**Hand-over after the visit: compact inspection underwater ROV**

The customer inspects hulls, dams, flooded tunnels and harbour walls. Divers are slow and costly, and their present vehicles need a crane crew. They want a tethered underwater vehicle with a forward imaging sonar and a camera. We expect to build 60 a year.

- Depth 150 m, IP68, fresh and salt water. It floats level, and comes up if power fails.
- It passes a 550 x 550 mm hatch and lies in an 850 mm case. At most 40 kg in air, for two people.
- It holds station for as long as needed in 0.8 m/s head on and 0.5 m/s from the side, and pushes 50 N up or down.
- The pilot looks 45° up and down, also in murky water.
- At the surface it reports position and heading.
- The sonar is theirs: head 125 mm across and 113 long, body 102 across, 206 long overall, 2.5 kg, Ethernet. An M6 mounting thread sits in the body's side, 9 mm from the rear face.
- A 2.5 kg gripper or probe goes on at the front, with power and Ethernet.
- Their surface unit gives 400 V DC and 1,500 W through a 14 mm tether with one data pair and an earth. The tether may snatch at 1,000 N and ends in a grip with a 6 mm shackle.
- A hook lifts the vehicle at one point: 700 N.
- The electronics come out on the quay with hand tools, without dismantling the frame.
- Cost: €15,000 in parts and labour, without sonar, tether and surface unit. Tooling money is €10,000 in all.

We are a usual small subsea builder: lathes, mills, a router, welding, printers and electronics benches. Suppliers cast, mould, extrude, forge, cut and bend sheet, form plastics, plate and anodise.

**Design reasoning**

**What the water asks**

Taking the body's envelope, 0.470 x 0.407 m, and a drag factor of 1.2:

- Ahead at 0.8 m/s: 0.5 x 1000 x 1.2 x 0.191 x 0.64 = 73 N, before the tether's drag.
- Sideways at 0.5 m/s, on 0.772 x 0.407 m: 47 N.
- At 150 m the sea presses with 1.5 MPa.

**1. A frame that weighs little in water**

One closed hull would have to resist 1.5 MPa over the whole body and leave no place for tools. I use an open frame and keep only the electronics dry. A welded aluminium frame sinks, so it needs more foam, and it corrodes. A moulded frame would use up the tooling money. HDPE plate is slightly lighter than water and needs no finish. At 15 mm it takes M5 threads in its edges with 5 mm of plastic on each side. Two side plates, base, deck and stern frame make the box, with side screws mostly 70 mm apart.

**2. Six thrusters, four of them slanted**

I estimate 53 N per thruster in a burst and four fifths of that, 42.4 N, for good. Two thrusters ahead, one across and two vertical would give 85 N ahead, which leaves 12 N for the tether, and 42 N sideways, which is too little. Four level thrusters at 30° to the long axis give 4 x 42.4 x cos 30° = 147 N ahead and 85 N sideways. At 45° it would be 120 N each way, but the tether's drag needs the force ahead. Two more stand vertically. The deck's slots obstruct their flow, so I count on 75 N in a burst and 60 N steadily, not the full 106 N.

**3. Motors that don't fight the depth**

- **Drive:** a frameless motor, 0.5 N m rated and 1.2 N m peak, turns a 112 mm propeller directly. Ideal jet power at 42 N is 42^1.5 / √(4 x 1000 x 0.00985) = 43 W, against the motor's 200 W.
- **Sealing:** a dry housing would put 15 bar across turning seals. I fill it with oil, and a sprung piston keeps the oil 0.5 to 1 bar above the sea. A worn seal then leaks oil out before water comes in.
- **Bearings:** a 608 takes the thrust both ways. A 688 slides in the cap, so heat can't jam the shaft.
- **Mounting:** a slit clamp hangs each level thruster 97.5 mm under the deck. The thrust makes 53 x 97.5 = 5.2 N m there, so a knee behind each post carries the moment into the deck. HDPE creeps, so a nylon-tipped set screw backs up the clamp's grip.

**4. One dry pod that slides out aft**

The pod is a 6061 tube, 170 mm across with a 5 mm wall. As an endless tube it buckles at 2 x 69,000 / 0.91 x (5/165)³ = 4.2 MPa. Its weakest sealed section is the 4 mm wall at the O-ring lands, with 1.5 x 85 / 4 = 32 MPa. The flat caps bear more: 1.24 x 1.5 x (82/14)² = 64 MPa, about doubled at the ports, against a yield of about 275. Acrylic would show leaks but hold the heat in. Here the drivers stand on an aluminium shoe that two springs press onto the bore with 21 N each. The 48 V converter sits on the rear cap.

The pod rests on two saddles and two runners, and three M5 screws hold its front cap. With those out and the plugs off, it leaves through the stern frame. A blind-mate connector joins the rear cap to the tray.

**5. Lift high, weight low**

A full foam block of 595 x 439 x 129.5 mm is 33.8 litres and lifts up to 26 kg at 240 kg/m³. The ballast to sink it would break the 40 kg limit. The float is therefore a 40 mm slab at the top, on a skirt that floods. Steel plates of 0.63 kg hang under the base: seven stations are filled for fresh water, and two more for salt.

**6. Seeing ahead**

- **Sonar:** it lies on the deck under two straps. Their grip creeps away, so an M6 screw through the deck enters its mounting thread.
- **Camera:** tilting the whole housing needs a wet pivot. I turn only the head inside, ±45°. About 20 g at 10 mm needs 0.002 N m, and the servo is rated 0.06.
- **Window:** flat acrylic, 10 mm thick over a 62 mm opening: 1.24 x 1.5 x (31/10)² = 18 MPa.
- **Lamps:** they stand 164 mm to each side, so that less silt lights up in front of the lens.
- **Payload:** four M6 threads, 40 x 40 mm, lie in the base between the cheeks. The pod has a spare port.

**7. Pulling and lifting**

The stern frame is nearest to the tether, but 1,000 N in the middle of its 408 mm top rail gives 51 N m on 431 mm³, or 118 MPa, far above HDPE's strength. So a flat 316 plate is let into the deck's underside. It pulls 5.2 mm from the deck's middle plane, and 18 side screws share the load at 56 N each.

The lifting hoop is 12 mm 316 rod on a steel plate under the deck. Taken as a frame with hinged feet, its crown bears (350 x 70 − 42 x 208.5) / 170 = 93 MPa, against a yield of about 205. That is 5.5 against breaking at about 515 MPa, where lifting gear is given at least 4. A 10 mm rod would save 0.14 kg, but bear 160 MPa, which is only 3.2 against breaking.

**8. Leads that can't be swapped to harm**

Six motors at 200 W, sonar, lamps, payload and controller take about 1,370 W of the 1,500. The controller therefore eases the throttles from 28 A on, which is 1,344 W at 48 V. On the pod's front cap each kind of wet plug has its own number of contacts, so no lead meets a wrong voltage. The beacon's plug has four, like the thrusters', but sits on the rear cap, out of their reach. Clips hold the aft thrusters' leads clear of the front propellers. One core in each outside lead bonds its housing to the pod and its zinc anode. The tether lies slack between grip and plug.

**Making 60 a year**

- Frame plates: routed, and most of them edge-drilled in jigs. No moulds.
- Housings, caps, shafts: turned. Aluminium is anodised or polished.
- Ducts: 360 a year, all alike, drawn straight from a two-part mould. The tooling money goes here.
- Propellers: 180 of each hand, with twisted blades that would need two costly moulds. Printed in PA12.
- Tray, tether eye, ballast: laser cut; the tray is also bent.
- Float: routed foam, painted.
- Bought: motors, bearings, seals, connectors, servo, converter, drivers, sensors.

**Assembly**

1. Build and oil-fill the thrusters; build the pod and test it under vacuum; build camera, lamps and beacon.
2. Put saddles, runners, keeper, trim weights, lamps and nose on the base.
3. Hang thrusters and tether eye on the deck, stand the beacon on top, and lower it on.
4. Add sonar, stern frame and sides.
5. Lower the float, pass the hoop through it and screw it from below.
6. Slide in the pod, plug the leads, add ballast and trim in a tank.

**Check against the brief**

- Hatch and case: met, 485 x 477 mm in 550 x 550 and 772 in 850.
- Mass: not shown; to be weighed. The early estimate of 32.2 kg is too low: the plates displace about 11 litres, the float 11, the pod 9 and the rest 8, and what barely floats weighs as much, 39 kg. Salt water's two plates add 1.3 kg, which may pass 40, so float and ballast must shrink together.
- 150 m, IP68: stresses as above; to be pressure-tested.
- Floating level and rising without power: to be tested. The spare lift is only a few hundred grams, and the hoop's rod, at 12 mm in place of 10, takes 0.12 kg of it. Deep down the crew must first free the tether from the clump weight named below.
- Currents and 50 N vertical: 147, 85 and 60 N by estimate, in still water. Oncoming water lowers them, so the thrust at 0.8 m/s is to be worked out, then tested. At 0.8 m/s, 14 m of tether lying broadside uses up the spare thrust ahead. Deep down that misses the target, so a clump weight on its own rope must hold the tether 10 m from the vehicle, which leaves 73 + 54 = 127 N to push against; its mass, which the crew must also lift, is to be worked out. It must hold by a clip that the crew can open from above, or it keeps the vehicle down when power fails.
- Looking 45° up and down: missed. The head turns 45°, but the flat window bends its axis to 32° in water. A dome centred on the tilt axis must replace that window, at more cost, and the tube must end further back, or its rim hides the tilted view. The dome's wall and the lens's focus behind it are to be worked out.
- Murky water: to be tested.
- Position and heading: the dome rises 25 mm above the float, but the antenna in it ends just below the float's top; reception to be tested. If it is poor, a spacer must lift the antenna higher in the dome.
- Sonar: it fits, with 132 mm of room for the 125 mm head, held by straps and its own thread. The customer must confirm that it runs on 48 V.
- Payload: threads, power and Ethernet are there; but 2.5 kg at the bow in place of the four front plates tips the nose down with about 2.5 x 9.81 x 0.21 = 5 N m, and more if the tool reaches far forward. The tool needs foam of its own, to be sized and tested.
- Supply: to be tested; 1,344 W at 48 V leaves 156 W for the converter's loss.
- Tether 1,000 N and hook 700 N: to be tested. The hoop's steel bears its load at 93 MPa, but a pull straight down bends the eye at its rear bolts: 1,000 x 35 / 125 = 280 MPa, above its yield. It must be 5 mm thick, not 4, for 179 MPa. Both pull on the softer HDPE deck. Proof-load the first vehicle.
- Service: met, with three screws and the plugs, as the 170 mm pod passes a 174 mm opening; a mounted payload comes off first.
- Cost: not costed; before release, quotes must be set against the €15,000, and the duct's mould against the €10,000. Routed plate, one mould and printed propellers serve it.

A trade-off I accept: bursts last only until the drivers limit the current. Two points stay open. The level thrusters sit below the middle of the frontal area, so the nose may rise by some 20° at full thrust; shorter posts must lift them into the 35 mm left above their ducts. One leak in the pod stops everything, and a few hundred grams of water sink the vehicle; the customer must say whether hauling it up by the tether will do.

**Next**

The model that follows has none of this yet:

1. Size and draw the dome and the shorter tube; release waits for them.
2. Size the clump weight and its clip. Release waits for this as well: if it proves too heavy for the crew, the vehicle still misses its current deep down.
3. Make the tether eye 5 mm thick, shorten the level thrusters' posts, and shrink float and ballast together.

design.py (build123d, millimetres) builds the pieces and their assembly, and ends with product, the parts list, where each made piece names the folder of its shop programs. Part 1 of 4:

FILE: design.py
"""Compact open-frame inspection ROV. x points aft, -y is port, z is up."""

import math
from collections import namedtuple

from build123d import *


# ---------------------------------------------------------------- holes and seals
PITCH = {2: 0.4, 3: 0.5, 4: 0.7, 5: 0.8, 6: 1, 10: 1.5}  # metric coarse
CLEAR = {2: 2.4, 3: 3.4, 4: 4.5, 5: 5.5, 6: 6.6, 12: 13.5}  # clearance holes
SINK = {3: 6.72, 4: 8.96, 6: 13.44}  # countersinks for ISO 10642
CBORE_D, CBORE_DEPTH = 9.5, 6  # sinks an M5 cap screw
GLAND_D, GLAND_PITCH, GLAND_THREAD, LONG_THREAD = 10, 1, 10, 21  # port of a cable penetrator, M10 x 1; the long one goes into plastics
PORT_D, PORT_PITCH = 11.11, 1.27  # port of a bulkhead connector, 7/16-20 UNF
CAMERA_PORT_D = 12.7  # 1/2-20 UNF
TETHER_PORT_D, TETHER_PORT_PITCH = 15.88, 1.411  # 5/8-18 UNF
LEAD_D, CORE_D, LEAD_LAY = 6, 2.4, 48  # outside leads; a thruster's is twisted from four cores
GROOVE_1_5, GROOVE_2, GROOVE_3 = (2.1, 1.2), (2.8, 1.6), (3.6, 2.4)  # width and depth for O-ring cords of 1.5, 2 and 3, squeezed 20 %
Tap = namedtuple("Tap", "at along d depth pitch through", defaults=(None, False))  # depth of full thread
Drill = namedtuple("Drill", "at along d depth sink", defaults=(None,))
UP, DOWN = (0, 0, 1), (0, 0, -1)
SIDES = (-1, 1)  # port, starboard


def polar(r, angle, z=0):
    return (r * math.cos(math.radians(angle)), r * math.sin(math.radians(angle)), z)


def around(count, first=0):
    return [first + 360 * k / count for k in range(count)]


# ---------------------------------------------------------------- frame
T = 15  # HDPE plate
SLIP = 0.8  # a routed bore is so much over the housing that slides through it
INSIDE = 220  # centre to the inner face of a side plate
BASE_Z, DECK_Z = 12.5, 262.5  # undersides
BASE_TOP, DECK_TOP = BASE_Z + T, DECK_Z + T
BOW_X, TAIL_X = -303, 290
SIDE_EDGE, CHEEK_EDGE, PLATE_EDGE = 4, 3, 2  # edge radii
SCREW_PITCH = 70
DECK_SCREWS_X = [-280 + SCREW_PITCH * k for k in range(9)]
BASE_SCREWS_X = [-230 + SCREW_PITCH * k for k in range(8)]
STERN_X, STERN_SCREWS_Z = 280, (47, 145, 243)
FLOAT_SCREWS = [(-258, 304), (262, 318)]  # x, z
SIDE_SCREWS = [(x, DECK_Z + T / 2) for x in DECK_SCREWS_X] + [(x, BASE_Z + T / 2) for x in BASE_SCREWS_X]
STERN_SCREWS = [(STERN_X, z) for z in STERN_SCREWS_Z]
# outlines are corners with their radii
SIDE_OUTLINE = [(-240, 0, 15), (306, 0, 20), (306, 360, 30), (-122, 360, 80), (BOW_X, 321, 25), (BOW_X, 170, 700), (-288, 52, 30)]
SIDE_WINDOW = [(-222, 36, 20), (262, 36, 25), (262, 260, 20), (-260, 260, 25), (-260, 170, 700), (-251, 68, 30)]
STERN_WINDOW = [(-204, 56, 10), (204, 56, 10), (204, 251, 6), (-204, 251, 6)]
BASE_BOW_X, BASE_SHOULDER_X = -300, -250  # the front edge is an arc
BASE_MIDDLE_X = 20  # the cut-outs mirror about it
BASE_TRIANGLES = [[(120, 194, 8), (213, 194, 8), (213, 88, 8)], [(110, 141, 8), (186, 62, 8), (22, 62, 8)]]
BASE_HOLE_D = 105  # under each vertical thruster
TOOL_X, TOOL_PITCH = -270, 40  # four M6 between the cheeks take a gripper or probe, which reaches out under the camera
DECK_NOTCH_X, DECK_NOTCH_Y = -228, 50
DECK_WINDOWS = [(-114, 136, 104, 116), (-88, 0, 84, 80), (55, 0, 80, 100), (200, 95, 120, 100), (-228, 173, 100, 40), (241, 177, 38, 38)]  # x, y, length, width
WINDOW_R = 15
DECK_THROAT = 104  # width of the way for the water round each vertical thruster's clamp

CHEEK_Y = 55  # inner face
CHEEK_OUTLINE = [(-309, BASE_TOP, 5), (-245, BASE_TOP, 5), (-297, 135, 20), (-297, 182, 20), (-224, DECK_Z, 5), (-310, DECK_Z, 20), (-466, 212, 24), (-466, 168, 30)]
CAMERA_X, CAMERA_Z = -442, 186  # front face, axis
CHEEK_HOLES = [(-419, 38), (-349, 64)]  # x, diameter
CAMERA_PLATES_X, CAMERA_PLATE_H = (-359, -306), 124
CHEEK_SCREW_DZ, CHEEK_SPARE_Z = 50, 117
CHEEK_FEET_X = (-284, -262)
CRADLE_LEN = CAMERA_PLATES_X[1] - CAMERA_PLATES_X[0] - T
CRADLE_SCREWS = [(side * 34, -48) for side in SIDES]
CRADLE_SET_Z = (12, 28)  # set screws that lock the camera

POD_X, POD_Z, POD_D, POD_LEN = -185, 124, 170, 395  # front end of the tube, axis
SADDLES_X, SADDLE_HALF = (POD_X + T / 2, 117.5), 100  # the pod slides out of both, aft
SADDLE_FEET_Y, SADDLE_HEADS_Y = 50, 90
SADDLE_WINDOW_Z, SADDLE_WINDOW = 236, (140, 26)  # cable way
KEEPER_BORE, KEEPER_H, KEEPER_SCREW_R, POD_BOLT_R = 135, 188, 92, 74.5  # the ring that holds the pod to the front saddle
RUNNER, RUNNER_Y, RUNNER_SCREW = (SADDLES_X[1] - SADDLES_X[0] - T - 1, 16), 32, 110  # two carry the pod from saddle to saddle, level with their bores
RUNNER_X = sum(SADDLES_X) / 2
STERN_RELIEF_D = POD_D + 4  # lets the pod out
CLIP_SCREWS_Z, CLIP_REACH, CLIP_WALL, CLIP_WIDTH = (90, 68), 9.5, 1.2, 10  # keep the leads from the front propellers

THRUST_ANGLE, THRUST_Z = 30, 165
FRONT_THRUSTER, REAR_THRUSTER = (-257, 103), (135, 208)  # x, y of the motor cap
LIFT_X, LIFT_Y, LIFT_Z = 18, 150, 203
CLAMP_AT = 20  # cap face to the middle of the clamp
BODY_D = 52
# reach, ear_top and pinch are heights from the middle of the ring; foot is the width of the post's end, where that is wider
Clamp = namedtuple("Clamp", "bore ring reach post slit ear ear_top pinch foot", defaults=(0,))
GRIP = 0.08  # a clamp's bore is so much under what it holds
THRUSTER_CLAMP = Clamp(BODY_D - GRIP, 76, DECK_Z - THRUST_Z, 22, 4, 12, 56, 45, 42)
LIFT_CLAMP = THRUSTER_CLAMP._replace(foot=0)
FOOT_H, FOOT_SCREWS, POST_SCREWS = 18, (-14, 0, 14), (-5.5, 5.5)  # of a thruster's clamp; of a lamp's
LOCK_TAP = Tap((0, -THRUSTER_CLAMP.ring / 2, T / 2), (0, 1, 0), 6, (THRUSTER_CLAMP.ring - BODY_D) / 2, None, True)  # a set screw holds the thruster when the plastic has crept
KNEE_LEN, KNEE_LEG, KNEE_AT, KNEE_SCREWS = 50, 14, 62, (20, 42)  # a knee behind each post takes the thrust's moment into the deck
KNEE_OUTLINE = [(0, KNEE_AT - 8, 1), (KNEE_LEG, KNEE_AT - 8, 2), (KNEE_LEG, KNEE_AT + 11, 4), (KNEE_LEN, KNEE_AT + 17, 4), (KNEE_LEN, THRUSTER_CLAMP.reach, 1), (0, THRUSTER_CLAMP.reach, 1)]
LIFT_SCREWS = (69, 86)  # from the thruster's axis

LAMP_X, LAMP_Y, LAMP_Z, LAMP_ANGLE = -284, 164, 81, 15  # middle of the rim, toe-in
LAMP_NECK_D, LAMP_CLAMP_AT = 40, 69
LAMP_CLAMP = Clamp(LAMP_NECK_D - GRIP, 60, LAMP_Z - BASE_TOP, 22, 4, 10, 46, 36)

SONAR_X, SONAR_HEAD_D, SONAR_BODY_D, SONAR_HEAD_LEN, SONAR_LEN = -348, 125, 102, 113, 206
SONAR_Z = DECK_TOP + SONAR_BODY_D / 2
STRAPS_X, STRAP_WALL, STRAP_HALF, STRAP_FOOT, STRAP_SCREW_Y, STRAP_GAP = (-184, -151), 6, 74, 12, 65, 1
SONAR_MOUNT_Z = SONAR_LEN - 9  # a screw through the deck, in the mounting thread of the sonar's end cap, keeps it from sliding and turning in its straps
SONAR_MOUNT = Tap((0, -SONAR_BODY_D / 2, SONAR_MOUNT_Z), (0, 1, 0), 6, 12)

HOOP_X, HOOP_R, HOOP_D, HOOP_TOP = -20, 70, 12, 471
BACKING, BACKING_SCREW_Y = (30, 170, 3), 56  # stays on the deck; the hoop's legs stand on it, and two screws free hoop and float
# The tether eye is a flat plate, let into the deck's underside and bolted through, so that the tether pulls in the deck's own plane.
EYE_X, EYE_HOLE_D, EYE_R, EYE_FLANK = 297, 7, 9, 60  # its nose stands out at the stern, and takes the pin of the tether grip's 6 mm D shackle
EYE_ROOT_X, EYE_HALF, EYE_T, EYE_CORNER = 228, 30, 4, 6
EYE_PLAY, EYE_SEAT_R, EYE_LEAD_IN = 0.3, 4, 0.5  # the seat is wider and deeper than the plate by the play
EYE_SEAT_DEPTH, EYE_Z = EYE_T + EYE_PLAY, DECK_Z + EYE_PLAY
EYE_BOLT_D, EYE_BOLTS_X, EYE_BOLT_Y, DECK_WASHER = 6, (238, 262), 20, (18, 6.4, 1.6)  # the lock nuts take 1.5 N m over their running torque
BALLAST, BALLAST_STATIONS, BALLAST_SCREW_Y = (56, 120, 12), [-204 + 58 * k for k in range(9)], 46
BALLAST_X = BALLAST_STATIONS[:2] + BALLAST_STATIONS[4:]  # for fresh water; salt water fills the two free stations, and a payload takes the place of plates
TRIM_WEIGHT, TRIM_X, TRIM_Y, TRIM_SCREW = (50, 26, 25), 246, 59, 13  # one on each side of the pod's way out
BEACON_X, BEACON_D = 210, 90
BEACON_WAY_D = 22  # the plug on the beacon's potted lead passes through the deck

# ---------------------------------------------------------------- float
FLOAT_TOP, FLOAT_HALF, FLOAT_TAIL_X = 407, 219.5, 292
FLOAT_H = FLOAT_TOP - DECK_TOP
FLOAT_BOW_X, FLOAT_DROOP, FLOAT_NOSE_R, FLOAT_CORNER = -60, 6, 36, 10  # from there forward the top droops, and ends in a round nose with eased corners
FLOAT_EDGE, FLOAT_SHOULDER = 8, 28  # radius of the upper edges aft, and at the nose


def float_row(x, nose_angle=90):
    """x, half width, top, and radius of the upper edges."""
    rise, forward = math.sin(math.radians(nose_angle)), (FLOAT_BOW_X - x) / (FLOAT_BOW_X - BOW_X - FLOAT_NOSE_R)
    half = FLOAT_HALF - FLOAT_CORNER * max(0, 1 - nose_angle / 60) ** 2
    top = FLOAT_TOP - FLOAT_DROOP * ((FLOAT_BOW_X - x) / (FLOAT_BOW_X - BOW_X)) ** 2 - FLOAT_NOSE_R * (1 - rise)
    return x, half, top, (FLOAT_EDGE + (FLOAT_SHOULDER - FLOAT_EDGE) * math.sin(min(forward, 1) * math.pi / 2) ** 2) * (1 + rise) / 2


FLOAT_ROWS = ([float_row(BOW_X + FLOAT_NOSE_R - polar(FLOAT_NOSE_R, a)[0], a) for a in range(0, 90, 15)]
              + [float_row(FLOAT_BOW_X + (BOW_X + FLOAT_NOSE_R - FLOAT_BOW_X) * k / 14) for k in range(14, -1, -1)])
FLOAT_ROOF_Z = 367  # the foam lies as high as it can: a solid slab above this, on a skirt that floods and vents past the sonar
FLOAT_ROOM = [(277, 188, 11), (246, 188, 4), (246, 205, 11), (-242, 205, 11), (-242, 188, 4), (-278, 188, 11), (-278, 84, 11), (-200, 84, 11)]  # half of the room in the skirt
FLOAT_WAIST_X, FLOAT_WAIST_Z = (-150, 235), 345  # behind the side plates the skirt is short
FLOAT_COLUMN_R, FLOAT_DUCT_D, FLOAT_NEST_D, FLOAT_NEST_Z = 75, 116, 127, 352
FLOAT_NOTCH_X, FLOAT_NOTCH_HALF, FLOAT_NOTCH_R = -197, 52, 30
FLOAT_ARCH_R, FLOAT_ARCH_X, FLOAT_ARCH_END_R = 66, -222, 10  # room for the sonar's head
FLOAT_TUNNEL_X, FLOAT_TUNNEL_Z, FLOAT_TUNNEL_R = -130, 387, 12  # and for its body and straps
INSERT_D, INSERT_LEN = 14, 20

# ---------------------------------------------------------------- thruster: z runs from the motor cap to the propeller
# turned profiles are (diameter, z), with a chamfer as third and the radius of an arc that ends there as fourth
CAP_T, CAP_END, STATOR_D = 7, 27, 40
STATOR_Z, STATOR_LEN, ROTOR_BORE = 32, 40, 12
FRONT_BEARING_Z, REAR_BEARING_Z, SEALS_Z = 79, 22, (88, 95)
BEARING_END, BOSS_Z = FRONT_BEARING_Z + 7, FRONT_BEARING_Z - 2.6
NOSE_Z, NOSE_D, NOSE_END = 90, 44, 103
HOUSING_OUTSIDE = [(BODY_D, CAP_T, 0.5), (BODY_D, NOSE_Z, 0.5), (NOSE_D, NOSE_Z), (NOSE_D, NOSE_END, 1)]
HOUSING_BORE = [(STATOR_D + 0.05, CAP_T, 0.8), (STATOR_D + 0.05, STATOR_Z + STATOR_LEN), (38.4, STATOR_Z + STATOR_LEN), (38.4, BOSS_Z),
                (21.99, BOSS_Z, 0.3), (21.99, BEARING_END), (18, BEARING_END)]  # seat of a 608 bearing, 22 N7
HOUSING_GROOVES = [(23, FRONT_BEARING_Z - 1.1, 1.1)]  # diameter, z, width; for a circlip DIN 472 22 x 1
HOUSING_SEAL_BORE = [(18, SEALS_Z[0]), (22, SEALS_Z[0]), (22, NOSE_END, 0.8)]  # two pressure seals back to back with grease between them, 22 H8
CAP_SCREW_R, DUCT_SCREW_R, GLAND_R = 23, 16.5, 13.5
HOUSING_TAPS = [Tap(polar(CAP_SCREW_R, a, CAP_T), UP, 3, 7) for a in around(4, 45)] + [Tap(polar(DUCT_SCREW_R, a, NOSE_END), DOWN, 3, 8) for a in around(3, 60)]
# The housing is full of oil. A sprung piston in the cap, with the sea behind it, keeps the oil 0.5 to 1 bar above the sea and takes up 60 K of its expansion.
# While it is filled, an M3 screw through the vent holds the piston back.
CYLINDER_D, CYLINDER_FLOOR, PISTON_Z, PISTON_STEM, PISTON_LEN, PISTON_SPRING = 14, 2.5, 7, 7, 12.5, (9, 0.8)  # the spring's outside and wire
PISTON_OUTSIDE = [(7, 0, 0.5), (7, PISTON_STEM), (CYLINDER_D - 0.15, PISTON_STEM, 0.3), (CYLINDER_D - 0.15, PISTON_LEN, 0.3)]
PISTON_DISH = [(0, PISTON_LEN - 0.5), (11, PISTON_LEN - 0.5), (11, PISTON_LEN)]  # out of oil, it stops on the bearing's outer ring
PISTON_RANGE = [CYLINDER_FLOOR - PISTON_Z, REAR_BEARING_Z - PISTON_Z - PISTON_LEN]
PISTON_GROOVES, PISTON_TAPS = [(CYLINDER_D - 2 * GROOVE_1_5[1], PISTON_STEM + 1.7, GROOVE_1_5[0])], [Tap((0, 0, 0), UP, 3, 6)]
CAP_OUTSIDE = [(BODY_D, 0, 0.3), (BODY_D, CAP_T, 0.5), (STATOR_D, CAP_T), (STATOR_D, CAP_END, 1)]
CAP_BORE = [(CLEAR[3], 0), (CLEAR[3], CYLINDER_FLOOR), (CYLINDER_D, CYLINDER_FLOOR), (CYLINDER_D, REAR_BEARING_Z - 0.5, 0.4),
            (16.02, REAR_BEARING_Z - 0.5), (16.02, CAP_END, 0.4)]  # vent, cylinder, and the seat in which a 688 bearing slides, 16 G7
CAP_GROOVES = [(STATOR_D + 0.05 - 2 * GROOVE_2[1], 15.5, GROOVE_2[0])]  # root diameter, z, width
MOTOR_SOCKET, MOTOR_SOCKET_R, SOCKET_PLAY = (5.2, 12.5, 7), 15, 0.2  # the lead ends in it, and the windings' plug enters it as the cap goes on
OIL_PLUGS = [polar(GLAND_R, a) for a in (135, 225)]  # two long screws in their place draw the cap off
CAP_TAPS = [Tap((GLAND_R, 0, 0), UP, GLAND_D, GLAND_THREAD + 1, GLAND_PITCH)] + [Tap(p, UP, 4, 8) for p in OIL_PLUGS]
CAP_DRILLS = ([Drill((GLAND_R, 0, 0), UP, LEAD_D + 0.3, CAP_END - MOTOR_SOCKET[2])] + [Drill(p, UP, 3.3, CAP_END) for p in OIL_PLUGS]
              + [Drill(polar(CAP_SCREW_R, a), UP, CLEAR[3], CAP_T) for a in around(4, 45)])
SHAFT_D, SHAFT_END, PIN_Z, PIN_D, PIN_LEN = 8, 131, 113, 3, 20
ROTOR_END = STATOR_Z + STATOR_LEN + 2
# The nose bearing takes the thrust both ways, between shoulders and circlips; the cap's bearing floats.
JOURNAL, TRACK_D, TRACK_END, STUB_D = SHAFT_D + 0.005, SHAFT_D - 0.02, NOSE_END + 2.5, 7  # 8 k5, and 8 h9 under the seals, whose lips clear the stub and its cross hole
SHAFT_TAIL = [(JOURNAL, REAR_BEARING_Z, 0.5), (JOURNAL, CAP_END), (10, CAP_END), (10, STATOR_Z - 3), (ROTOR_BORE - 0.04, STATOR_Z - 3, 0.4), (ROTOR_BORE - 0.04, ROTOR_END), (15, ROTOR_END)]
SHAFT_NOSE = [(15, ROTOR_END + 2), (11, ROTOR_END + 2), (11, FRONT_BEARING_Z), (JOURNAL, FRONT_BEARING_Z), (JOURNAL, BEARING_END), (TRACK_D, BEARING_END), (TRACK_D, TRACK_END),
              (STUB_D, TRACK_END + 1.5), (STUB_D, SHAFT_END, 0.5)]
SHAFT_GROOVES = [(7.6, BEARING_END, 0.9)]  # for a circlip DIN 471 8 x 0.8
SHAFT_TAPS, SHAFT_DRILLS = [Tap((0, 0, SHAFT_END), DOWN, 4, 10)], [Drill((STUB_D / 2, 0, PIN_Z), (-1, 0, 0), PIN_D + 0.05, STUB_D)]  # the pin slips in, and the propeller's hub shuts it in
DUCT_D, DUCT_BORE, DUCT_Z, DUCT_LEN, DUCT_HUB_END = 124, 115.6, 92, 55, 107
DUCT_PARTING, DUCT_DRAFT, DUCT_LIP = 99, 0.6, 1.2
SPOKES, SPOKE = 3, (4.4, 12)
PROP_D, PROP_Z, PROP_END, PROP_HUB, PROP_PITCH, BLADES, BLADE_Z = 112, 109, 135, (36, 20), 60, 5, 120
BLADE_ROWS = [(9, 16, 5), (22, 21, 4), (38, 24, 3), (58, 22, 2.2)]  # radius, chord, thickness

# ---------------------------------------------------------------- pod: z runs aft along the tube, and inward on a cap
POD_BORE, POD_LAND_D, POD_LAND_LEN = 160, 162, 31
POD_MOUTH_D, POD_MOUTH_LEN, RAMP = 164, 10.5, 3  # the screw holes lie in a mouth that the O-rings pass untouched; a ramp of 18 degrees leads on to the land
POD_CAP_FLANGE, POD_CAP_T, POD_CAP_END, POD_SCREW_AT = 6, 14, 35, 7
POD_FACE_X, POD_TAIL_X = POD_X - POD_CAP_FLANGE, POD_X + POD_LEN + POD_CAP_FLANGE
POD_TUBE_OUTSIDE = [(POD_D, 0, 0.5), (POD_D, POD_LEN, 0.5)]
POD_LAND = [(POD_MOUTH_D, 0, 0.5), (POD_MOUTH_D, POD_MOUTH_LEN), (POD_LAND_D, POD_MOUTH_LEN + RAMP), (POD_LAND_D, POD_LAND_LEN), (POD_BORE, POD_LAND_LEN + RAMP)]
POD_FAR_LAND = [(d, POD_LEN - z, *more) for d, z, *more in POD_LAND[::-1]]
POD_SCREW_ANGLES = (55, 125, 215, 325)  # a cap fits one way only
POD_TUBE_DRILLS = [Drill(polar(POD_D / 2, a, z), polar(-1, a), CLEAR[4], 4, SINK[4]) for z in (POD_SCREW_AT, POD_LEN - POD_SCREW_AT) for a in POD_SCREW_ANGLES]
POD_CAP_STEP = POD_CAP_FLANGE + POD_MOUTH_LEN - 0.5
POD_CAP_OUTSIDE = [(POD_D, 0, 1), (POD_D, POD_CAP_FLANGE, 0.5), (POD_MOUTH_D - 0.1, POD_CAP_FLANGE), (POD_MOUTH_D - 0.1, POD_CAP_STEP, 0.5), (POD_LAND_D - 0.1, POD_CAP_STEP), (POD_LAND_D - 0.1, POD_CAP_END, 1)]
POD_CAP_BORE = [(0, POD_CAP_T), (130, POD_CAP_T), (130, 18), (150, 21), (150, POD_CAP_END, 0.5)]
POD_GROOVES = [(POD_LAND_D - 2 * GROOVE_3[1], z, GROOVE_3[0]) for z in (21.5, 28)]
POD_PRY = (POD_MOUTH_D / 2 + 0.2, POD_CAP_FLANGE - 3)  # x and z of the corner of two notches in the flange, in which screwdrivers lever the cap out
POD_CAP_TAPS = [Tap(polar(POD_MOUTH_D / 2 - 0.05, a, POD_CAP_FLANGE + POD_SCREW_AT), polar(-1, a), 4, 10.5) for a in POD_SCREW_ANGLES]
PORT_R = 55
PORT_ANGLES = {"lamp": 18, "front": 54, "rear": 90, "lift": 126, "low": 162}  # from the top, to each side
FRONT_PORTS = {(name, side): polar(PORT_R, 90 - side * a)[:2] for name, a in PORT_ANGLES.items() for side in SIDES} | {("sonar", 0): (0, 0)}
TOOL_PORT = ("low", -1)  # 48 V and Ethernet for a payload
# Each kind of port has its own number of contacts, so that no plug fits a supply that would harm it.
THRUSTER_PORTS, LAMP_PORTS = [(name, side) for name in ("front", "rear", "lift") for side in SIDES], [("lamp", side) for side in SIDES]
DATA_PORTS, CAMERA_PORT = [("sonar", 0), TOOL_PORT], ("low", 1)
TRAY_T, TRAY_TOP, TRAY_HALF, TRAY_NECK, TRAY_NECK_LEN, TRAY_LEN, TRAY_DROP, TRAY_RISE, TRAY_BEND_R = 4, -16, 65, 30, 34, 330, 29, 46, 4
TRAY_X = POD_FACE_X + POD_CAP_T
TRAY_SCREWS = [(side * 15, -37) for side in SIDES]
POD_BOLTS = [polar(POD_BOLT_R, a)[:2] for a in (235, 270, 305)]  # in line with the gap between the cheeks
POD_BOLT_TAPS = [Tap((*p, 0), UP, 5, 8.5) for p in POD_BOLTS]
FRONT_CAP_TAPS = (POD_CAP_TAPS + POD_BOLT_TAPS + [Tap((*p, 0), UP, CAMERA_PORT_D if key == CAMERA_PORT else PORT_D, POD_CAP_T, PORT_PITCH, True) for key, p in FRONT_PORTS.items()]
                  + [Tap((*p, POD_CAP_T), DOWN, 4, 8.5) for p in TRAY_SCREWS])
TETHER_PORT, BEACON_PORT, DEPTH_PORT, VENT_PORT = (0, 42), (30, -47), (-30, -47), (-34, 42)
CONVERTER, CONVERTER_Y, CONVERTER_SCREW, EARTH_STUD = (111, 36, 10), -14, 35, (30, 42)
DOCK, DOCK_Y, DOCK_SCREW, DOCK_NOSE = (34, 18), 16, 23, (28, 12, 10)  # a drawer connector joins the rear cap to the tray as the cap goes in
DOCK_SOCKET, DOCK_PLUG = (23, 6), (19.5, 10)  # length, and thickness of the ears
DOCK_SCREWS = [(side * DOCK_SCREW, DOCK_Y) for side in SIDES]
DOCK_TAPS = [Tap((*p, POD_CAP_T), DOWN, 4, 8) for p in DOCK_SCREWS]
REAR_CAP_TAPS = (POD_CAP_TAPS + DOCK_TAPS + [Tap((*TETHER_PORT, 0), UP, TETHER_PORT_D, POD_CAP_T, TETHER_PORT_PITCH, True)]
                 + [Tap((*p, 0), UP, PORT_D, POD_CAP_T, PORT_PITCH, True) for p in (BEACON_PORT, DEPTH_PORT, VENT_PORT)] + [Tap((*EARTH_STUD, POD_CAP_T), DOWN, 4, 8.5)]
                 + [Tap((side * CONVERTER_SCREW, CONVERTER_Y, POD_CAP_T), DOWN, 4, 8) for side in SIDES] + [Tap((0, 0, 0), UP, 4, 8)])
RING_T, RING_D, RING_RIM = 6, POD_BORE - 0.6, 9
LEAK_PROBE, LEAK_AT = (20, 6, 3), (0, -76, POD_CAP_END)  # on the rim of the rear cap's spigot, at the bottom of the bore
# on the tray: x as in the vehicle, y across
DRIVER, DRIVERS_X, DRIVER_SCREW_Y = (30, 56, 13), [-115 + 36 * k for k in range(6)], 18
# The drivers stand on a shoe, which two springs from the tray press onto the bore, so that their heat goes straight into the water.
SHOE, SHOE_X, SHOE_GUIDES_X, SHOE_EARTH, TRAY_EARTH = (244, 60, 9.5), -25, (-140, 90), (89, 12), (133, 45)
SHOE_TOP = SHOE[2] - POD_BORE / 2
GUIDE_D, GUIDE_LEN, GUIDE_THREAD, SHOE_SPRING = 5, 55, 7, (8, 1)  # out of the tube the shoe hangs 0.5 lower, and still clears the sealing land
STANDOFF_H = 8
POWER_BOARD, POWER_AT = (230, 56, 2), (-25, 34)
POWER_HOLES = [(x, y) for x in (-108, 0, 108) for y in (-22, 22)]
POWER_OUTLET_Y, POWER_INLET, POWER_AUX, POWER_LINK, POWER_MONITOR = 12, (106, 0), (-102, -10), (-36, 22), (-13, -23)
POWER_BRANCHES = {"sonar": (-82, -23), "tool": (-68, -23), "lamp port": (-54, -23), "lamp starboard": (-36, -23)}
MONITOR_PINS = ["DIM", "GND", "CURRENT"]  # of the second link between the boards
THROTTLE_PINS = ["THROTTLE1", "THROTTLE2", "GND", "THROTTLE3", "THROTTLE4", "THROTTLE5", "THROTTLE6"]  # of the link between the boards
CONTROL_BOARD, CONTROL_AT = (122, 56, 1.6), (-79, -34)
CONTROL_HOLES = [(x, y) for x in (-54, 54) for y in (-22, 22)]
CONTROL_PLUGS = {"supply": (-40, 21), "link": (-8, 21), "monitor": (24, 22), "camera": (-12, -22), "beacon": (8, -22), "depth": (25, -22), "attitude": (40, -22), "data": (55, 0), "leak": (38, 22)}
MODULE, MODULES_X, MODULE_Y, MODULE_SCREW = (40, 50, 13), {"attitude": 11, "switch": 62, "modem": 113}, -36, 19
MODULE_SCREWS = [(x, MODULE_Y + side * MODULE_SCREW) for x in MODULES_X.values() for side in SIDES]
DRIVER_SCREWS = [(x, side * DRIVER_SCREW_Y) for x in DRIVERS_X for side in SIDES]
STANDOFFS = [(POWER_AT[0] + x, POWER_AT[1] + y) for x, y in POWER_HOLES] + [(CONTROL_AT[0] + x, CONTROL_AT[1] + y) for x, y in CONTROL_HOLES]

# ---------------------------------------------------------------- camera: z runs aft from the bezel's face
CAMERA_D, CAMERA_NECK_D, CAMERA_BORE, CAMERA_END, BEZEL_T = 100, 92, 84, 140, 8
CAMERA_STEP = CAMERA_PLATES_X[0] - T / 2 - CAMERA_X
WINDOW_D, WINDOW_T, APERTURE = 76, 10, 62
BEZEL_SCREW_R, BEZEL_SCREWS, BEZEL_SINK = 44, 12, (6, 2.5)
BEZEL_OUTSIDE, BEZEL_BORE = [(CAMERA_D, 0, 1), (CAMERA_D, BEZEL_T, 0.5)], [(APERTURE + 8, 0), (APERTURE, BEZEL_T - 2), (APERTURE, BEZEL_T)]
WINDOW_OUTSIDE = [(WINDOW_D, 0, 0.5), (WINDOW_D, WINDOW_T, 1)]
WINDOW_SEAT = BEZEL_T + WINDOW_T
CAMERA_OUTSIDE = [(CAMERA_D, BEZEL_T, 0.5), (CAMERA_D, CAMERA_STEP, 0.5), (CAMERA_NECK_D, CAMERA_STEP), (CAMERA_NECK_D, CAMERA_END, 1)]
CAMERA_SEAM = [(CAMERA_D - 2, CAMERA_STEP - 11, 2)]
CAMERA_RECESS = [(WINDOW_D + 0.2, BEZEL_T, 0.5), (WINDOW_D + 0.2, WINDOW_SEAT), (APERTURE, WINDOW_SEAT)]
CAMERA_MOUTH_D, CAMERA_MOUTH_LEN = 86, 8  # as on the pod, the O-ring passes the screw holes untouched
CAMERA_ROOM = [(APERTURE, WINDOW_SEAT + 4), (CAMERA_BORE, WINDOW_SEAT + 4), (CAMERA_BORE, CAMERA_END - CAMERA_MOUTH_LEN - RAMP), (CAMERA_MOUTH_D, CAMERA_END - CAMERA_MOUTH_LEN), (CAMERA_MOUTH_D, CAMERA_END, 0.5)]
CAMERA_GROOVES = [(WINDOW_D + 2 * GROOVE_2[1], BEZEL_T + 3, GROOVE_2[0])]
CAMERA_TAPS = [Tap(polar(BEZEL_SCREW_R, a, BEZEL_T), UP, 3, 8) for a in around(BEZEL_SCREWS, 15)]
CAMERA_SCREW_AT, CAMERA_SCREW_ANGLES = 5, around(3, 90)
CAMERA_DRILLS = [Drill(polar(CAMERA_NECK_D / 2, a, CAMERA_END - CAMERA_SCREW_AT), polar(-1, a), CLEAR[3], 4, SINK[3]) for a in CAMERA_SCREW_ANGLES]
CAMERA_CAP_FLANGE, CAMERA_CAP_T, CAMERA_CAP_END = 4, 12, 23  # z runs inward on the cap
CAMERA_CAP_STEP = CAMERA_CAP_FLANGE + CAMERA_MOUTH_LEN - 0.3
CAMERA_CAP_OUTSIDE = [(CAMERA_NECK_D, 0, 1), (CAMERA_NECK_D, CAMERA_CAP_FLANGE, 0.5), (CAMERA_MOUTH_D - 0.1, CAMERA_CAP_FLANGE), (CAMERA_MOUTH_D - 0.1, CAMERA_CAP_STEP, 0.3),
                      (CAMERA_BORE - 0.1, CAMERA_CAP_STEP), (CAMERA_BORE - 0.1, CAMERA_CAP_END, 1)]
CAMERA_PRY = (CAMERA_MOUTH_D / 2 + 0.2, CAMERA_CAP_FLANGE - 1.8)
CAMERA_CAP_BORE = [(0, CAMERA_CAP_T), (62, CAMERA_CAP_T), (62, CAMERA_CAP_END, 0.5)]
CAMERA_CAP_GROOVES = [(CAMERA_BORE - 2 * GROOVE_2[1], 17, GROOVE_2[0])]
CHASSIS_SCREWS = [(0, side * 20) for side in SIDES]
CAMERA_CAP_TAPS = ([Tap(polar(CAMERA_MOUTH_D / 2 - 0.05, a, CAMERA_CAP_FLANGE + CAMERA_SCREW_AT), polar(-1, a), 3, 8) for a in CAMERA_SCREW_ANGLES]
                   + [Tap((0, 0, 0), UP, GLAND_D, CAMERA_CAP_T, GLAND_PITCH, True)] + [Tap((*p, CAMERA_CAP_T), DOWN, 3, 7) for p in CHASSIS_SCREWS])
TILT_Z, TILT_RANGE, EYE_BODY, EYE_BACK, EYE_SCREW_Y = 36, 45, 20, 10, 6  # the camera module's back lies EYE_BACK behind the pivot
TILT_HALF, TILT_WALL, CHASSIS_T, CHASSIS_HALF, CHASSIS_WEB_Z = 14, 3, 5, 11, 64
SERVO_ARM_T, PRINT_PLAY = 7, 0.3
CHASSIS_FOOT_Z = CAMERA_END + CAMERA_CAP_FLANGE - CAMERA_CAP_T
SERVO_LEN, SERVO_W, SERVO_EARS, SERVO_EAR_T, SERVO_HOLES, SERVO_UP, SERVO_DOWN, SERVO_AXIS, SERVO_COLLAR, SERVO_SPLINE = 22.8, 12.2, 32.3, 2.5, 27.8, 6.8, 15.9, 6.1, 4, 4.8
SERVO_X = TILT_HALF + 0.3 + SERVO_COLLAR + SERVO_UP  # underside of its ears
SERVO_MIDDLE_Z = TILT_Z + SERVO_LEN / 2 - SERVO_AXIS
SERVO_ARM_X, IDLE_ARM_X = SERVO_X - SERVO_EAR_T - SERVO_ARM_T, -TILT_HALF - 1.3  # inner faces
ENCODER, ENCODER_Z, ENCODER_SCREW = (8, 38, 38), 97, 15

# ---------------------------------------------------------------- lamp: z runs aft from the rim
LAMP_D, LAMP_THREAD, LAMP_LIP, LAMP_BEZEL_LEN, GLASS_D, GLASS_T, LAMP_MOUTH = 96, (92, 1), 2, 11, 84, 14, 76
GLASS_GASKET = 0.5  # cushions the glass, which bears 15 MPa at 15 bar
GLASS_SEAT = LAMP_LIP + GLASS_T + GLASS_GASKET
LAMP_BELL_END, LAMP_FLOOR, LAMP_END, LAMP_CAP_THREAD = 59, 46, 106, (30, 1.5)
NECK_BORE, NECK_BORE_Z, NECK_THREAD_Z = 32, 96, 85  # the cap's O-ring seals in this bore, behind the thread
LAMP_BEZEL_OUTSIDE = [(LAMP_D, 0, 1), (LAMP_D, LAMP_BEZEL_LEN, 0.5)]
LAMP_BEZEL_BORE = [(LAMP_MOUTH + 4, 0, 0.5), (LAMP_MOUTH + 4, LAMP_LIP), (LAMP_THREAD[0], LAMP_LIP), (LAMP_THREAD[0], LAMP_BEZEL_LEN)]
LAMP_BEZEL_RELIEF = [(LAMP_THREAD[0] + 0.4, LAMP_LIP, 2)]
LAMP_OUTSIDE = [(LAMP_THREAD[0], LAMP_LIP, 0.7), (LAMP_THREAD[0], LAMP_BEZEL_LEN), (LAMP_THREAD[0] - 2, LAMP_BEZEL_LEN + 1), (LAMP_THREAD[0] - 2, GLASS_SEAT + 2), (LAMP_NECK_D, LAMP_BELL_END, 0, -62), (LAMP_NECK_D, LAMP_END, 0.5)]
LAMP_REFLECTOR = [(GLASS_D + 0.3, LAMP_LIP, 0.4), (GLASS_D + 0.3, GLASS_SEAT), (LAMP_MOUTH, GLASS_SEAT), (32, LAMP_FLOOR, 0, -55), (0, LAMP_FLOOR)]
LAMP_ROOM = [(0, LAMP_FLOOR + 10), (26, LAMP_FLOOR + 10), (26, NECK_THREAD_Z - 3), (LAMP_CAP_THREAD[0], NECK_THREAD_Z - 3), (LAMP_CAP_THREAD[0], NECK_BORE_Z),
             (NECK_BORE, NECK_BORE_Z), (NECK_BORE, LAMP_END - 1.5), (NECK_BORE + 1, LAMP_END)]
LAMP_GROOVES = [(GLASS_D + 2 * GROOVE_2[1], LAMP_LIP + 3, GROOVE_2[0])]
LAMP_RELIEF = [(LAMP_CAP_THREAD[0] + 0.4, NECK_THREAD_Z - 3, 3)]
LED, LED_PAD, LED_SCREW, LED_WIRE = (22, 12, 1.6), 0.4, 8, 9.5
LAMP_TAPS = [Tap((side * LED_SCREW, 0, LAMP_FLOOR), UP, 2, 5) for side in SIDES]
LAMP_DRILLS = [Drill((0, LED_WIRE, LAMP_FLOOR), UP, 4, 10)]
LAMP_CAP_D, LAMP_CAP_END, LAMP_SEAL_D, LAMP_SEAL_GAP = 46, 127, 35, 1.6  # the ring in this gap only keeps silt out
LAMP_CAP_OUTSIDE = [(LAMP_CAP_THREAD[0], NECK_THREAD_Z + 1, 1), (LAMP_CAP_THREAD[0], NECK_BORE_Z + 1), (NECK_BORE - 0.2, NECK_BORE_Z + 1, 0.5), (NECK_BORE - 0.2, LAMP_END),
                    (LAMP_SEAL_D, LAMP_END), (LAMP_SEAL_D, LAMP_END + LAMP_SEAL_GAP), (LAMP_CAP_D, LAMP_END + LAMP_SEAL_GAP, 1), (LAMP_CAP_D, LAMP_CAP_END, 2.5)]
LAMP_CAP_RELIEF, LAMP_CAP_GROOVES = [(LAMP_CAP_THREAD[0] - 2.2, NECK_BORE_Z - 2, 3)], [(NECK_BORE - 2 * GROOVE_2[1], NECK_BORE_Z + 3.5, GROOVE_2[0])]
LAMP_CAP_TAPS = [Tap((0, 0, LAMP_CAP_END), DOWN, GLAND_D, LONG_THREAD + 2, GLAND_PITCH)]
LAMP_CAP_DRILLS = [Drill((0, 0, LAMP_CAP_END), DOWN, LEAD_D + 0.5, LAMP_CAP_END - NECK_THREAD_Z)]

# ---------------------------------------------------------------- beacon: z runs up from the deck
STEM_D, BEACON_FLANGE_Z, DOME_Z, BEACON_BORE, BEACON_FLOOR, DOME_RISE = 44, 94, 102, 72, 112, 25
BEACON_OUTSIDE = [(STEM_D, 0, 1), (STEM_D, BEACON_FLANGE_Z), (BEACON_D, BEACON_FLANGE_Z, 1), (BEACON_D, DOME_Z, 0.5), (BEACON_BORE - 0.15, DOME_Z), (BEACON_BORE - 0.15, BEACON_FLOOR, 1)]
BEACON_GROOVES = [(BEACON_BORE - 2 * GROOVE_2[1], DOME_Z + 3.5, GROOVE_2[0])]
STEM_SCREWS, DOME_SCREWS, ANTENNA, ANTENNA_SCREW = [polar(17, a)[:2] for a in around(3, 180)], [polar(40.5, a)[:2] for a in around(4, 45)], (48, 10), 19
BEACON_TAPS = ([Tap((0, 0, 0), UP, GLAND_D, LONG_THREAD + 2, GLAND_PITCH)] + [Tap((*p, 0), UP, 4, 12) for p in STEM_SCREWS]
               + [Tap((side * ANTENNA_SCREW, 0, BEACON_FLOOR), DOWN, 3, 8) for side in SIDES])
BEACON_DRILLS = [Drill((0, 0, 0), UP, 8, BEACON_FLOOR)] + [Drill((*p, DOME_Z), DOWN, CLEAR[3], DOME_Z - BEACON_FLANGE_Z) for p in DOME_SCREWS]
DOME_OUTSIDE = [(BEACON_D, DOME_Z, 0.5), (BEACON_D, FLOAT_H), (0, FLOAT_H + DOME_RISE, 0, -53)]
DOME_BORE = [(BEACON_BORE, DOME_Z, 0.8), (BEACON_BORE, 131), (40, 145), (0, 145)]  # the antenna and the compass stand in it, over 230 from the nearest motor or heavy current
DOME_TAPS = [Tap((*p, DOME_Z), UP, 3, 10) for p in DOME_SCREWS]
INSERT_OUTSIDE = [(INSERT_D, 0, 0.5), (INSERT_D, INSERT_LEN, 0.5)]
INSERT_GROOVES = [(INSERT_D - 2, z, 2) for z in (5, 13)]  # key the epoxy
INSERT_TAPS = [Tap((0, 0, 0), UP, 6, INSERT_LEN, None, True)]


# ================================================================ places
def facing(at, z_dir, x_dir=None):
    return Location(Plane(origin=at, x_dir=x_dir, z_dir=z_dir))


def aft(x, z, y=0):
    """z of the piece points aft, y up."""
    return facing((x, y, z), (1, 0, 0), (0, 1, 0))


def lengthwise(y):
    """A plate whose x and y are the vehicle's x and z; it grows toward port."""
    return facing((0, y, 0), (0, -1, 0), (1, 0, 0))


FLIP = Rot(0, 180, 0)
THRUSTERS = ([facing((FRONT_THRUSTER[0], s * FRONT_THRUSTER[1], THRUST_Z), polar(1, s * THRUST_ANGLE), UP) for s in SIDES]
             + [facing((REAR_THRUSTER[0], s * REAR_THRUSTER[1], THRUST_Z), polar(1, -s * THRUST_ANGLE), UP) for s in SIDES]
             + [facing((LIFT_X, s * LIFT_Y, LIFT_Z), UP, (0, -s, 0)) for s in SIDES])
THRUSTER_CAPS = [t * Rot(0, 0, a) for t, a in zip(THRUSTERS, (180, 180, -90, 90, 180, 180))]
LAMPS = [facing((LAMP_X, s * LAMP_Y, LAMP_Z), polar(1, s * LAMP_ANGLE), DOWN) for s in SIDES]

def clamp_place(unit, at, turned_over):
    """The clamp's post points along the unit's x; turning it over puts its ear on the other side."""
    return unit * Pos(0, 0, at) * Rot(0, 0, -90) * (FLIP if turned_over else Location()) * Pos(0, 0, -T / 2)


THRUSTER_CLAMPS = [clamp_place(t, CLAMP_AT, k % 2 == 0) for k, t in enumerate(THRUSTERS[:4])]
KNEES = [t * facing((0, -T / 2, CLAMP_AT + T / 2), (0, 1, 0), UP) for t in THRUSTERS[:4]]
LIFT_CLAMPS = [clamp_place(t, DECK_Z - T / 2 - LIFT_Z, False) for t in THRUSTERS[4:]]
LAMP_CLAMPS = [clamp_place(lamp, LAMP_CLAMP_AT, k == 0) for k, lamp in enumerate(LAMPS)]


def spot(place, *point):
    return tuple((place * Pos(*point)).position)


FOOT_TAPS = [Tap((x, THRUSTER_CLAMP.reach, T / 2), (0, -1, 0), 5, 13) for x in FOOT_SCREWS]
POST_KNEE_TAP = Tap((0, KNEE_AT, 0), UP, 5, 11.2)
KNEE_TAPS, KNEE_DRILLS = [Tap((x, THRUSTER_CLAMP.reach, T / 2), (0, -1, 0), 5, 13) for x in KNEE_SCREWS], [Drill((KNEE_LEG, KNEE_AT, T / 2), (-1, 0, 0), CLEAR[5], KNEE_LEG)]
POST_TAPS = [Tap((x, LAMP_CLAMP.reach, T / 2), (0, -1, 0), 4, 12) for x in POST_SCREWS]
CHEEK_FEET = [(x, side * (CHEEK_Y + T / 2)) for side in SIDES for x in CHEEK_FEET_X]
SADDLE_FEET = [(x, side * SADDLE_FEET_Y) for x in SADDLES_X for side in SIDES]
SADDLE_HEADS = [(x, side * SADDLE_HEADS_Y) for x in SADDLES_X for side in SIDES]
LIFT_FEET = [(LIFT_X, side * (LIFT_Y - r)) for side in SIDES for r in LIFT_SCREWS]
THRUSTER_FEET, KNEE_FEET, LAMP_FEET = ([spot(p, *tap.at)[:2] for p in places for tap in taps] for places, taps in ((THRUSTER_CLAMPS, FOOT_TAPS), (KNEES, KNEE_TAPS), (LAMP_CLAMPS, POST_TAPS)))
RUNNER_FEET = [(RUNNER_X + end * RUNNER_SCREW, side * RUNNER_Y) for side in SIDES for end in SIDES]
TOOL_FEET = [(TOOL_X + end * TOOL_PITCH / 2, side * TOOL_PITCH / 2) for side in SIDES for end in SIDES]
STRAP_FEET = [(x, side * STRAP_SCREW_Y) for x in STRAPS_X for side in SIDES]
BALLAST_FEET = [(x, side * BALLAST_SCREW_Y) for x in BALLAST_STATIONS for side in SIDES]
TRIM_FEET = [(TRIM_X + end * TRIM_SCREW, side * TRIM_Y) for side in SIDES for end in SIDES]
HOOP_FEET, BACKING_FEET = ([(HOOP_X, side * y) for side in SIDES] for y in (HOOP_R, BACKING_SCREW_Y))
EYE_FEET = [(x, side * EYE_BOLT_Y) for x in EYE_BOLTS_X for side in SIDES]
BEACON_FEET = [(BEACON_X + x, y) for x, y in STEM_SCREWS]
M4_CBORE = (7.5, 5)

# Holes through the face of a plate: places, diameter, and the counterbore's diameter and depth.
Holes = namedtuple("Holes", "at d cbore", defaults=(None,))
M5_SUNK = (CLEAR[5], (CBORE_D, CBORE_DEPTH))
SIDE_HOLES = [Holes(SIDE_SCREWS + STERN_SCREWS, *M5_SUNK), Holes(FLOAT_SCREWS, CLEAR[6])]
BASE_HOLES = [Holes(CHEEK_FEET + SADDLE_FEET + RUNNER_FEET, *M5_SUNK), Holes(LAMP_FEET, CLEAR[4], M4_CBORE)]
DECK_HOLES = [Holes(CHEEK_FEET + SADDLE_HEADS + THRUSTER_FEET + KNEE_FEET + LIFT_FEET, *M5_SUNK),
              Holes(HOOP_FEET, HOOP_D + 0.5), Holes(EYE_FEET, CLEAR[EYE_BOLT_D]), Holes(BEACON_FEET, CLEAR[4]), Holes([(BEACON_X, 0)], BEACON_WAY_D), Holes([(SONAR_X + SONAR_MOUNT_Z, 0)], CLEAR[SONAR_MOUNT.d])]
CHEEK_SCREWS = [(x, CAMERA_Z + side * CHEEK_SCREW_DZ) for x in CAMERA_PLATES_X for side in SIDES]
CHEEK_FACE_HOLES = [Holes(CHEEK_SCREWS + [(x, CHEEK_SPARE_Z) for x in CAMERA_PLATES_X], CLEAR[5])]
CAMERA_PLATE_HOLES = [Holes(CRADLE_SCREWS, CLEAR[4])]
RING_HOLES = [Holes(DOCK_SCREWS, CLEAR[4])]

BASE_TAPS = [Tap((x, s * INSIDE, T / 2), (0, -s, 0), 5, 23) for s in SIDES for x in BASE_SCREWS_X] + [Tap((*p, 0), UP, 6, T, None, True) for p in BALLAST_FEET + TRIM_FEET + TOOL_FEET]
DECK_TAPS = [Tap((x, s * INSIDE, T / 2), (0, -s, 0), 5, 13 if abs(x - LIFT_X) < 30 else 23) for s in SIDES for x in DECK_SCREWS_X] + [Tap((*p, T), DOWN, 5, T, None, True) for p in STRAP_FEET + BACKING_FEET]
STERN_TAPS = [Tap((s * INSIDE, z, T / 2), (-s, 0, 0), 5, 16, None, z > STERN_WINDOW[0][1]) for s in SIDES for z in STERN_SCREWS_Z]
CHEEK_TAPS = [Tap((x, z, T / 2), (0, way, 0), 5, 18) for z, way in ((BASE_TOP, 1), (DECK_Z, -1)) for x in CHEEK_FEET_X]
CAMERA_PLATE_TAPS = [Tap((s * CHEEK_Y, u * CHEEK_SCREW_DZ, T / 2), (-s, 0, 0), 5, 12) for s in SIDES for u in SIDES]
CRADLE_TAPS = ([Tap((*p, z), (0, 0, way), 4, 12) for z, way in ((0, 1), (CRADLE_LEN, -1)) for p in CRADLE_SCREWS]
               + [Tap((0, -CAMERA_PLATE_H / 2, z), (0, 1, 0), 6, (CAMERA_PLATE_H - CAMERA_NECK_D) / 2, None, True) for z in CRADLE_SET_Z])
SADDLE_TAPS = [Tap((s * SADDLE_FEET_Y, BASE_TOP - POD_Z, T / 2), (0, 1, 0), 5, 13) for s in SIDES] + [Tap((s * SADDLE_HEADS_Y, DECK_Z - POD_Z, T / 2), (0, -1, 0), 5, 18) for s in SIDES]
RUNNER_TAPS = [Tap((end * RUNNER_SCREW, 0, 0), UP, 5, T, None, True) for end in SIDES]
HOOP_TAPS = [Tap((0, side * HOOP_R, 0), UP, 6, 15) for side in SIDES]
KEEPER_TAPS = [Tap(polar(KEEPER_SCREW_R, a), UP, 4, T, None, True) for a in around(4, 45)]
CLIP_TAPS = [Tap((s * SADDLE_HALF, z - POD_Z, T / 2), (-s, 0, 0), 4, 11) for s in SIDES for z in CLIP_SCREWS_Z]
KEEPER_HOLES = [Holes(POD_BOLTS, CLEAR[5]), Holes([tap.at[:2] for tap in KEEPER_TAPS], CLEAR[4])]
STRAP_DRILLS = [Drill((s * STRAP_SCREW_Y, STRAP_GAP - SONAR_BODY_D / 2, T / 2), (0, 1, 0), CLEAR[5], STRAP_FOOT) for s in SIDES]
LIFT_TAPS = [Tap((0, r, T), DOWN, 5, T, None, True) for r in LIFT_SCREWS]
TRAY_TAPS = ([Tap((x, y, TRAY_TOP), DOWN, 3, TRAY_T, None, True) for x, y in STANDOFFS + MODULE_SCREWS] + [Tap((*TRAY_EARTH, TRAY_TOP), DOWN, 4, TRAY_T, None, True)]
             + [Tap((TRAY_X + TRAY_LEN, *p), (-1, 0, 0), 4, TRAY_T, None, True) for p in DOCK_SCREWS])
TRAY_DRILLS = [Drill((TRAY_X, *p), (1, 0, 0), CLEAR[4], TRAY_T) for p in TRAY_SCREWS] + [Drill((x, 0, TRAY_TOP), DOWN, CLEAR[GUIDE_D], TRAY_T) for x in SHOE_GUIDES_X]
SHOE_TAPS = [Tap((x - SHOE_X, y, 0), DOWN, d, SHOE[2], None, True) for d, points in ((3, DRIVER_SCREWS), (4, [(x, 0) for x in SHOE_GUIDES_X] + [SHOE_EARTH])) for x, y in points]
FLOAT_DRILLS = [Drill((x, s * FLOAT_HALF, z - DECK_TOP), (0, -s, 0), INSERT_D + 0.2, INSERT_LEN + 2) for s in SIDES for x, z in FLOAT_SCREWS]


def pinch_holes(clamp):
    """The pinch screw passes the ear and draws on a thread in the post."""
    half = clamp.post / 2
    return ([Tap((-half, clamp.pinch, T / 2), (1, 0, 0), 4, clamp.post, None, True)],
            [Drill((half + clamp.slit + clamp.ear, clamp.pinch, T / 2), (-1, 0, 0), CLEAR[4], clamp.ear)])


# ================================================================ features that the pieces share
FOOT = (Align.CENTER, Align.CENTER, Align.MIN)
HANG = (Align.CENTER, Align.CENTER, Align.MAX)


def rounded(corners):
    """A polygon through (x, y, radius)."""
    with BuildSketch() as sketch:
        with BuildLine():
            Polyline(*[c[:2] for c in corners], close=True)
        make_face()
        for x, y, r in corners:
            if r:
                fillet(sketch.vertices().sort_by_distance((x, y, 0))[0], r)
    face = sketch.face()
    return face if face.normal_at().Z > 0 else -face


def profile(points):
    """(diameter, z, radius of the arc that ends here) with the chamfers worked in; the ends of a profile meet end faces."""
    out = []
    for k, (d, z, *more) in enumerate(points):
        chamfer_size, arc = (*more, 0, 0)[:2]
        if not chamfer_size:
            out.append((d, z, arc))
            continue
        for near in (points[k - 1], points[(k + 1) % len(points)]):
            way = Vector(near[0] / 2 - d / 2, near[1] - z).normalized() * chamfer_size
            out.append((d + 2 * way.X, z + way.Y, 0))
    return out


def contour(outside, bore=None):
    """The closed half section of a turned piece; both profiles run toward +z."""
    bore = list(bore or [(0, outside[0][1]), (0, outside[-1][1])])
    if bore[0][0] == 0 and bore[0][1] != outside[0][1] and outside[0][0]:
        bore.insert(0, (0, outside[0][1]))
    if bore[-1][0] == 0 and bore[-1][1] != outside[-1][1] and outside[-1][0]:
        bore.append((0, outside[-1][1]))
    arcs = [(*p, 0, 0)[3] for p in bore[1:]] + [0]
    return profile(list(outside) + [(p[0], p[1], (*p, 0)[2], -arc) for p, arc in zip(bore, arcs)][::-1])


def half_section(outside, bore=None):
    points = contour(outside, bore)
    with BuildSketch(Plane.XZ) as sketch:
        with BuildLine():
            for (d0, z0, _), (d1, z1, arc) in zip(points, points[1:] + points[:1]):
                if arc:
                    RadiusArc((d0 / 2, z0), (d1 / 2, z1), arc)
                else:
                    Line((d0 / 2, z0), (d1 / 2, z1))
        make_face()
    return sketch.sketch


def grooves(rows, inside=False):
    for d, z, width in rows:
        with Locations((0, 0, z)):
            if inside:
                Cylinder(d / 2, width, align=FOOT, mode=Mode.SUBTRACT)
                continue
        revolve(half_section([(d + 12, z), (d + 12, z + width)], [(d, z), (d, z + width)]), Axis.Z, mode=Mode.SUBTRACT)


def pry_notches(x, z):
    with Locations(*[Rot(0, 0, a) * Pos(x, 0, z) for a in around(2)]):
        Box(10, 2 * x, 10, align=(Align.MIN, Align.CENTER, Align.MIN), mode=Mode.SUBTRACT)


def tap_drill(tap):
    """Diameter and depth of the drilled hole under a thread."""
    pitch = tap.pitch or PITCH[tap.d]
    return round((tap.d - pitch) * 20) / 20, tap.depth + 2 * pitch


def tapped(taps):
    """Threads at their major diameter; a blind one ends in its tap drill's point."""
    tools = []
    for tap in taps:
        d, depth = tap_drill(tap)
        shape = [(tap.d, -0.3), (tap.d, tap.depth + 1)] if tap.through else [(tap.d, -0.3), (tap.d, tap.depth), (d, tap.depth), (d, depth), (0, depth + 0.3 * d)]
        tools.append(facing(tap.at, tap.along) * bit(shape))
    add(tools, mode=Mode.SUBTRACT)


def drilled(drills):
    tools = []
    for hole in drills:
        mouth = [(hole.sink, -0.3), (hole.sink, 0), (hole.d, (hole.sink - hole.d) / 2)] if hole.sink else [(hole.d, -0.3)]
        tools.append(facing(hole.at, hole.along) * bit(mouth + [(hole.d, hole.depth + 0.3), (0, hole.depth + 0.3 + 0.3 * hole.d)]))
    add(tools, mode=Mode.SUBTRACT)


def bit(points):
    """The room that a drill leaves."""
    rim = [(0, 0, points[0][1])] + [(d / 2, 0, z) for d, z in points] + ([(0, 0, points[-1][1])] if points[-1][0] else [])
    return Solid.revolve(Face(Wire.make_polygon(rim)), 360, Axis.Z)


def face_holes(groups, from_below=False, thickness=T):
    for group in groups:
        plane = Plane.XY.rotated((180, 0, 0)) if from_below else Plane.XY.offset(thickness)
        with Locations(*[Pos(x, y) * Location(plane) for x, y in group.at]):
            if group.cbore:
                CounterBoreHole(group.d / 2, group.cbore[0] / 2, group.cbore[1], thickness)
            else:
                Hole(group.d / 2, thickness)


def rim_edges(builder):
    """The edges of a plate's two faces."""
    levels = builder.faces().filter_by(Plane.XY).sort_by(Axis.Z)
    return levels[0].edges() + levels[-1].edges()


# ================================================================ frame
def side_sketch():
    with BuildSketch() as sketch:
        add(rounded(SIDE_OUTLINE))
        add(rounded(SIDE_WINDOW), mode=Mode.SUBTRACT)
    return sketch.sketch


def make_port_side():
    with BuildPart() as plate:
        extrude(side_sketch(), T)
        fillet(rim_edges(plate), SIDE_EDGE)
        face_holes(SIDE_HOLES)
    return plate.part


def make_starboard_side():
    with BuildPart() as plate:
        add(make_port_side())
        mirror(about=Plane.XY.offset(T / 2), mode=Mode.REPLACE)
    return plate.part


def base_sketch():
    with BuildSketch() as sketch:
        with BuildLine():
            Polyline((BASE_SHOULDER_X, -INSIDE), (TAIL_X, -INSIDE), (TAIL_X, INSIDE), (BASE_SHOULDER_X, INSIDE))
            ThreePointArc((BASE_SHOULDER_X, INSIDE), (BASE_BOW_X, 0), (BASE_SHOULDER_X, -INSIDE))
        make_face()
        fillet(sketch.vertices(), 4)
        with Locations(*[(LIFT_X, side * LIFT_Y) for side in SIDES]):
            Circle(BASE_HOLE_D / 2, mode=Mode.SUBTRACT)
        add([rounded([(BASE_MIDDLE_X + end * x, side * y, r) for x, y, r in corners]) for corners in BASE_TRIANGLES for end in SIDES for side in SIDES], mode=Mode.SUBTRACT)
    return sketch.sketch
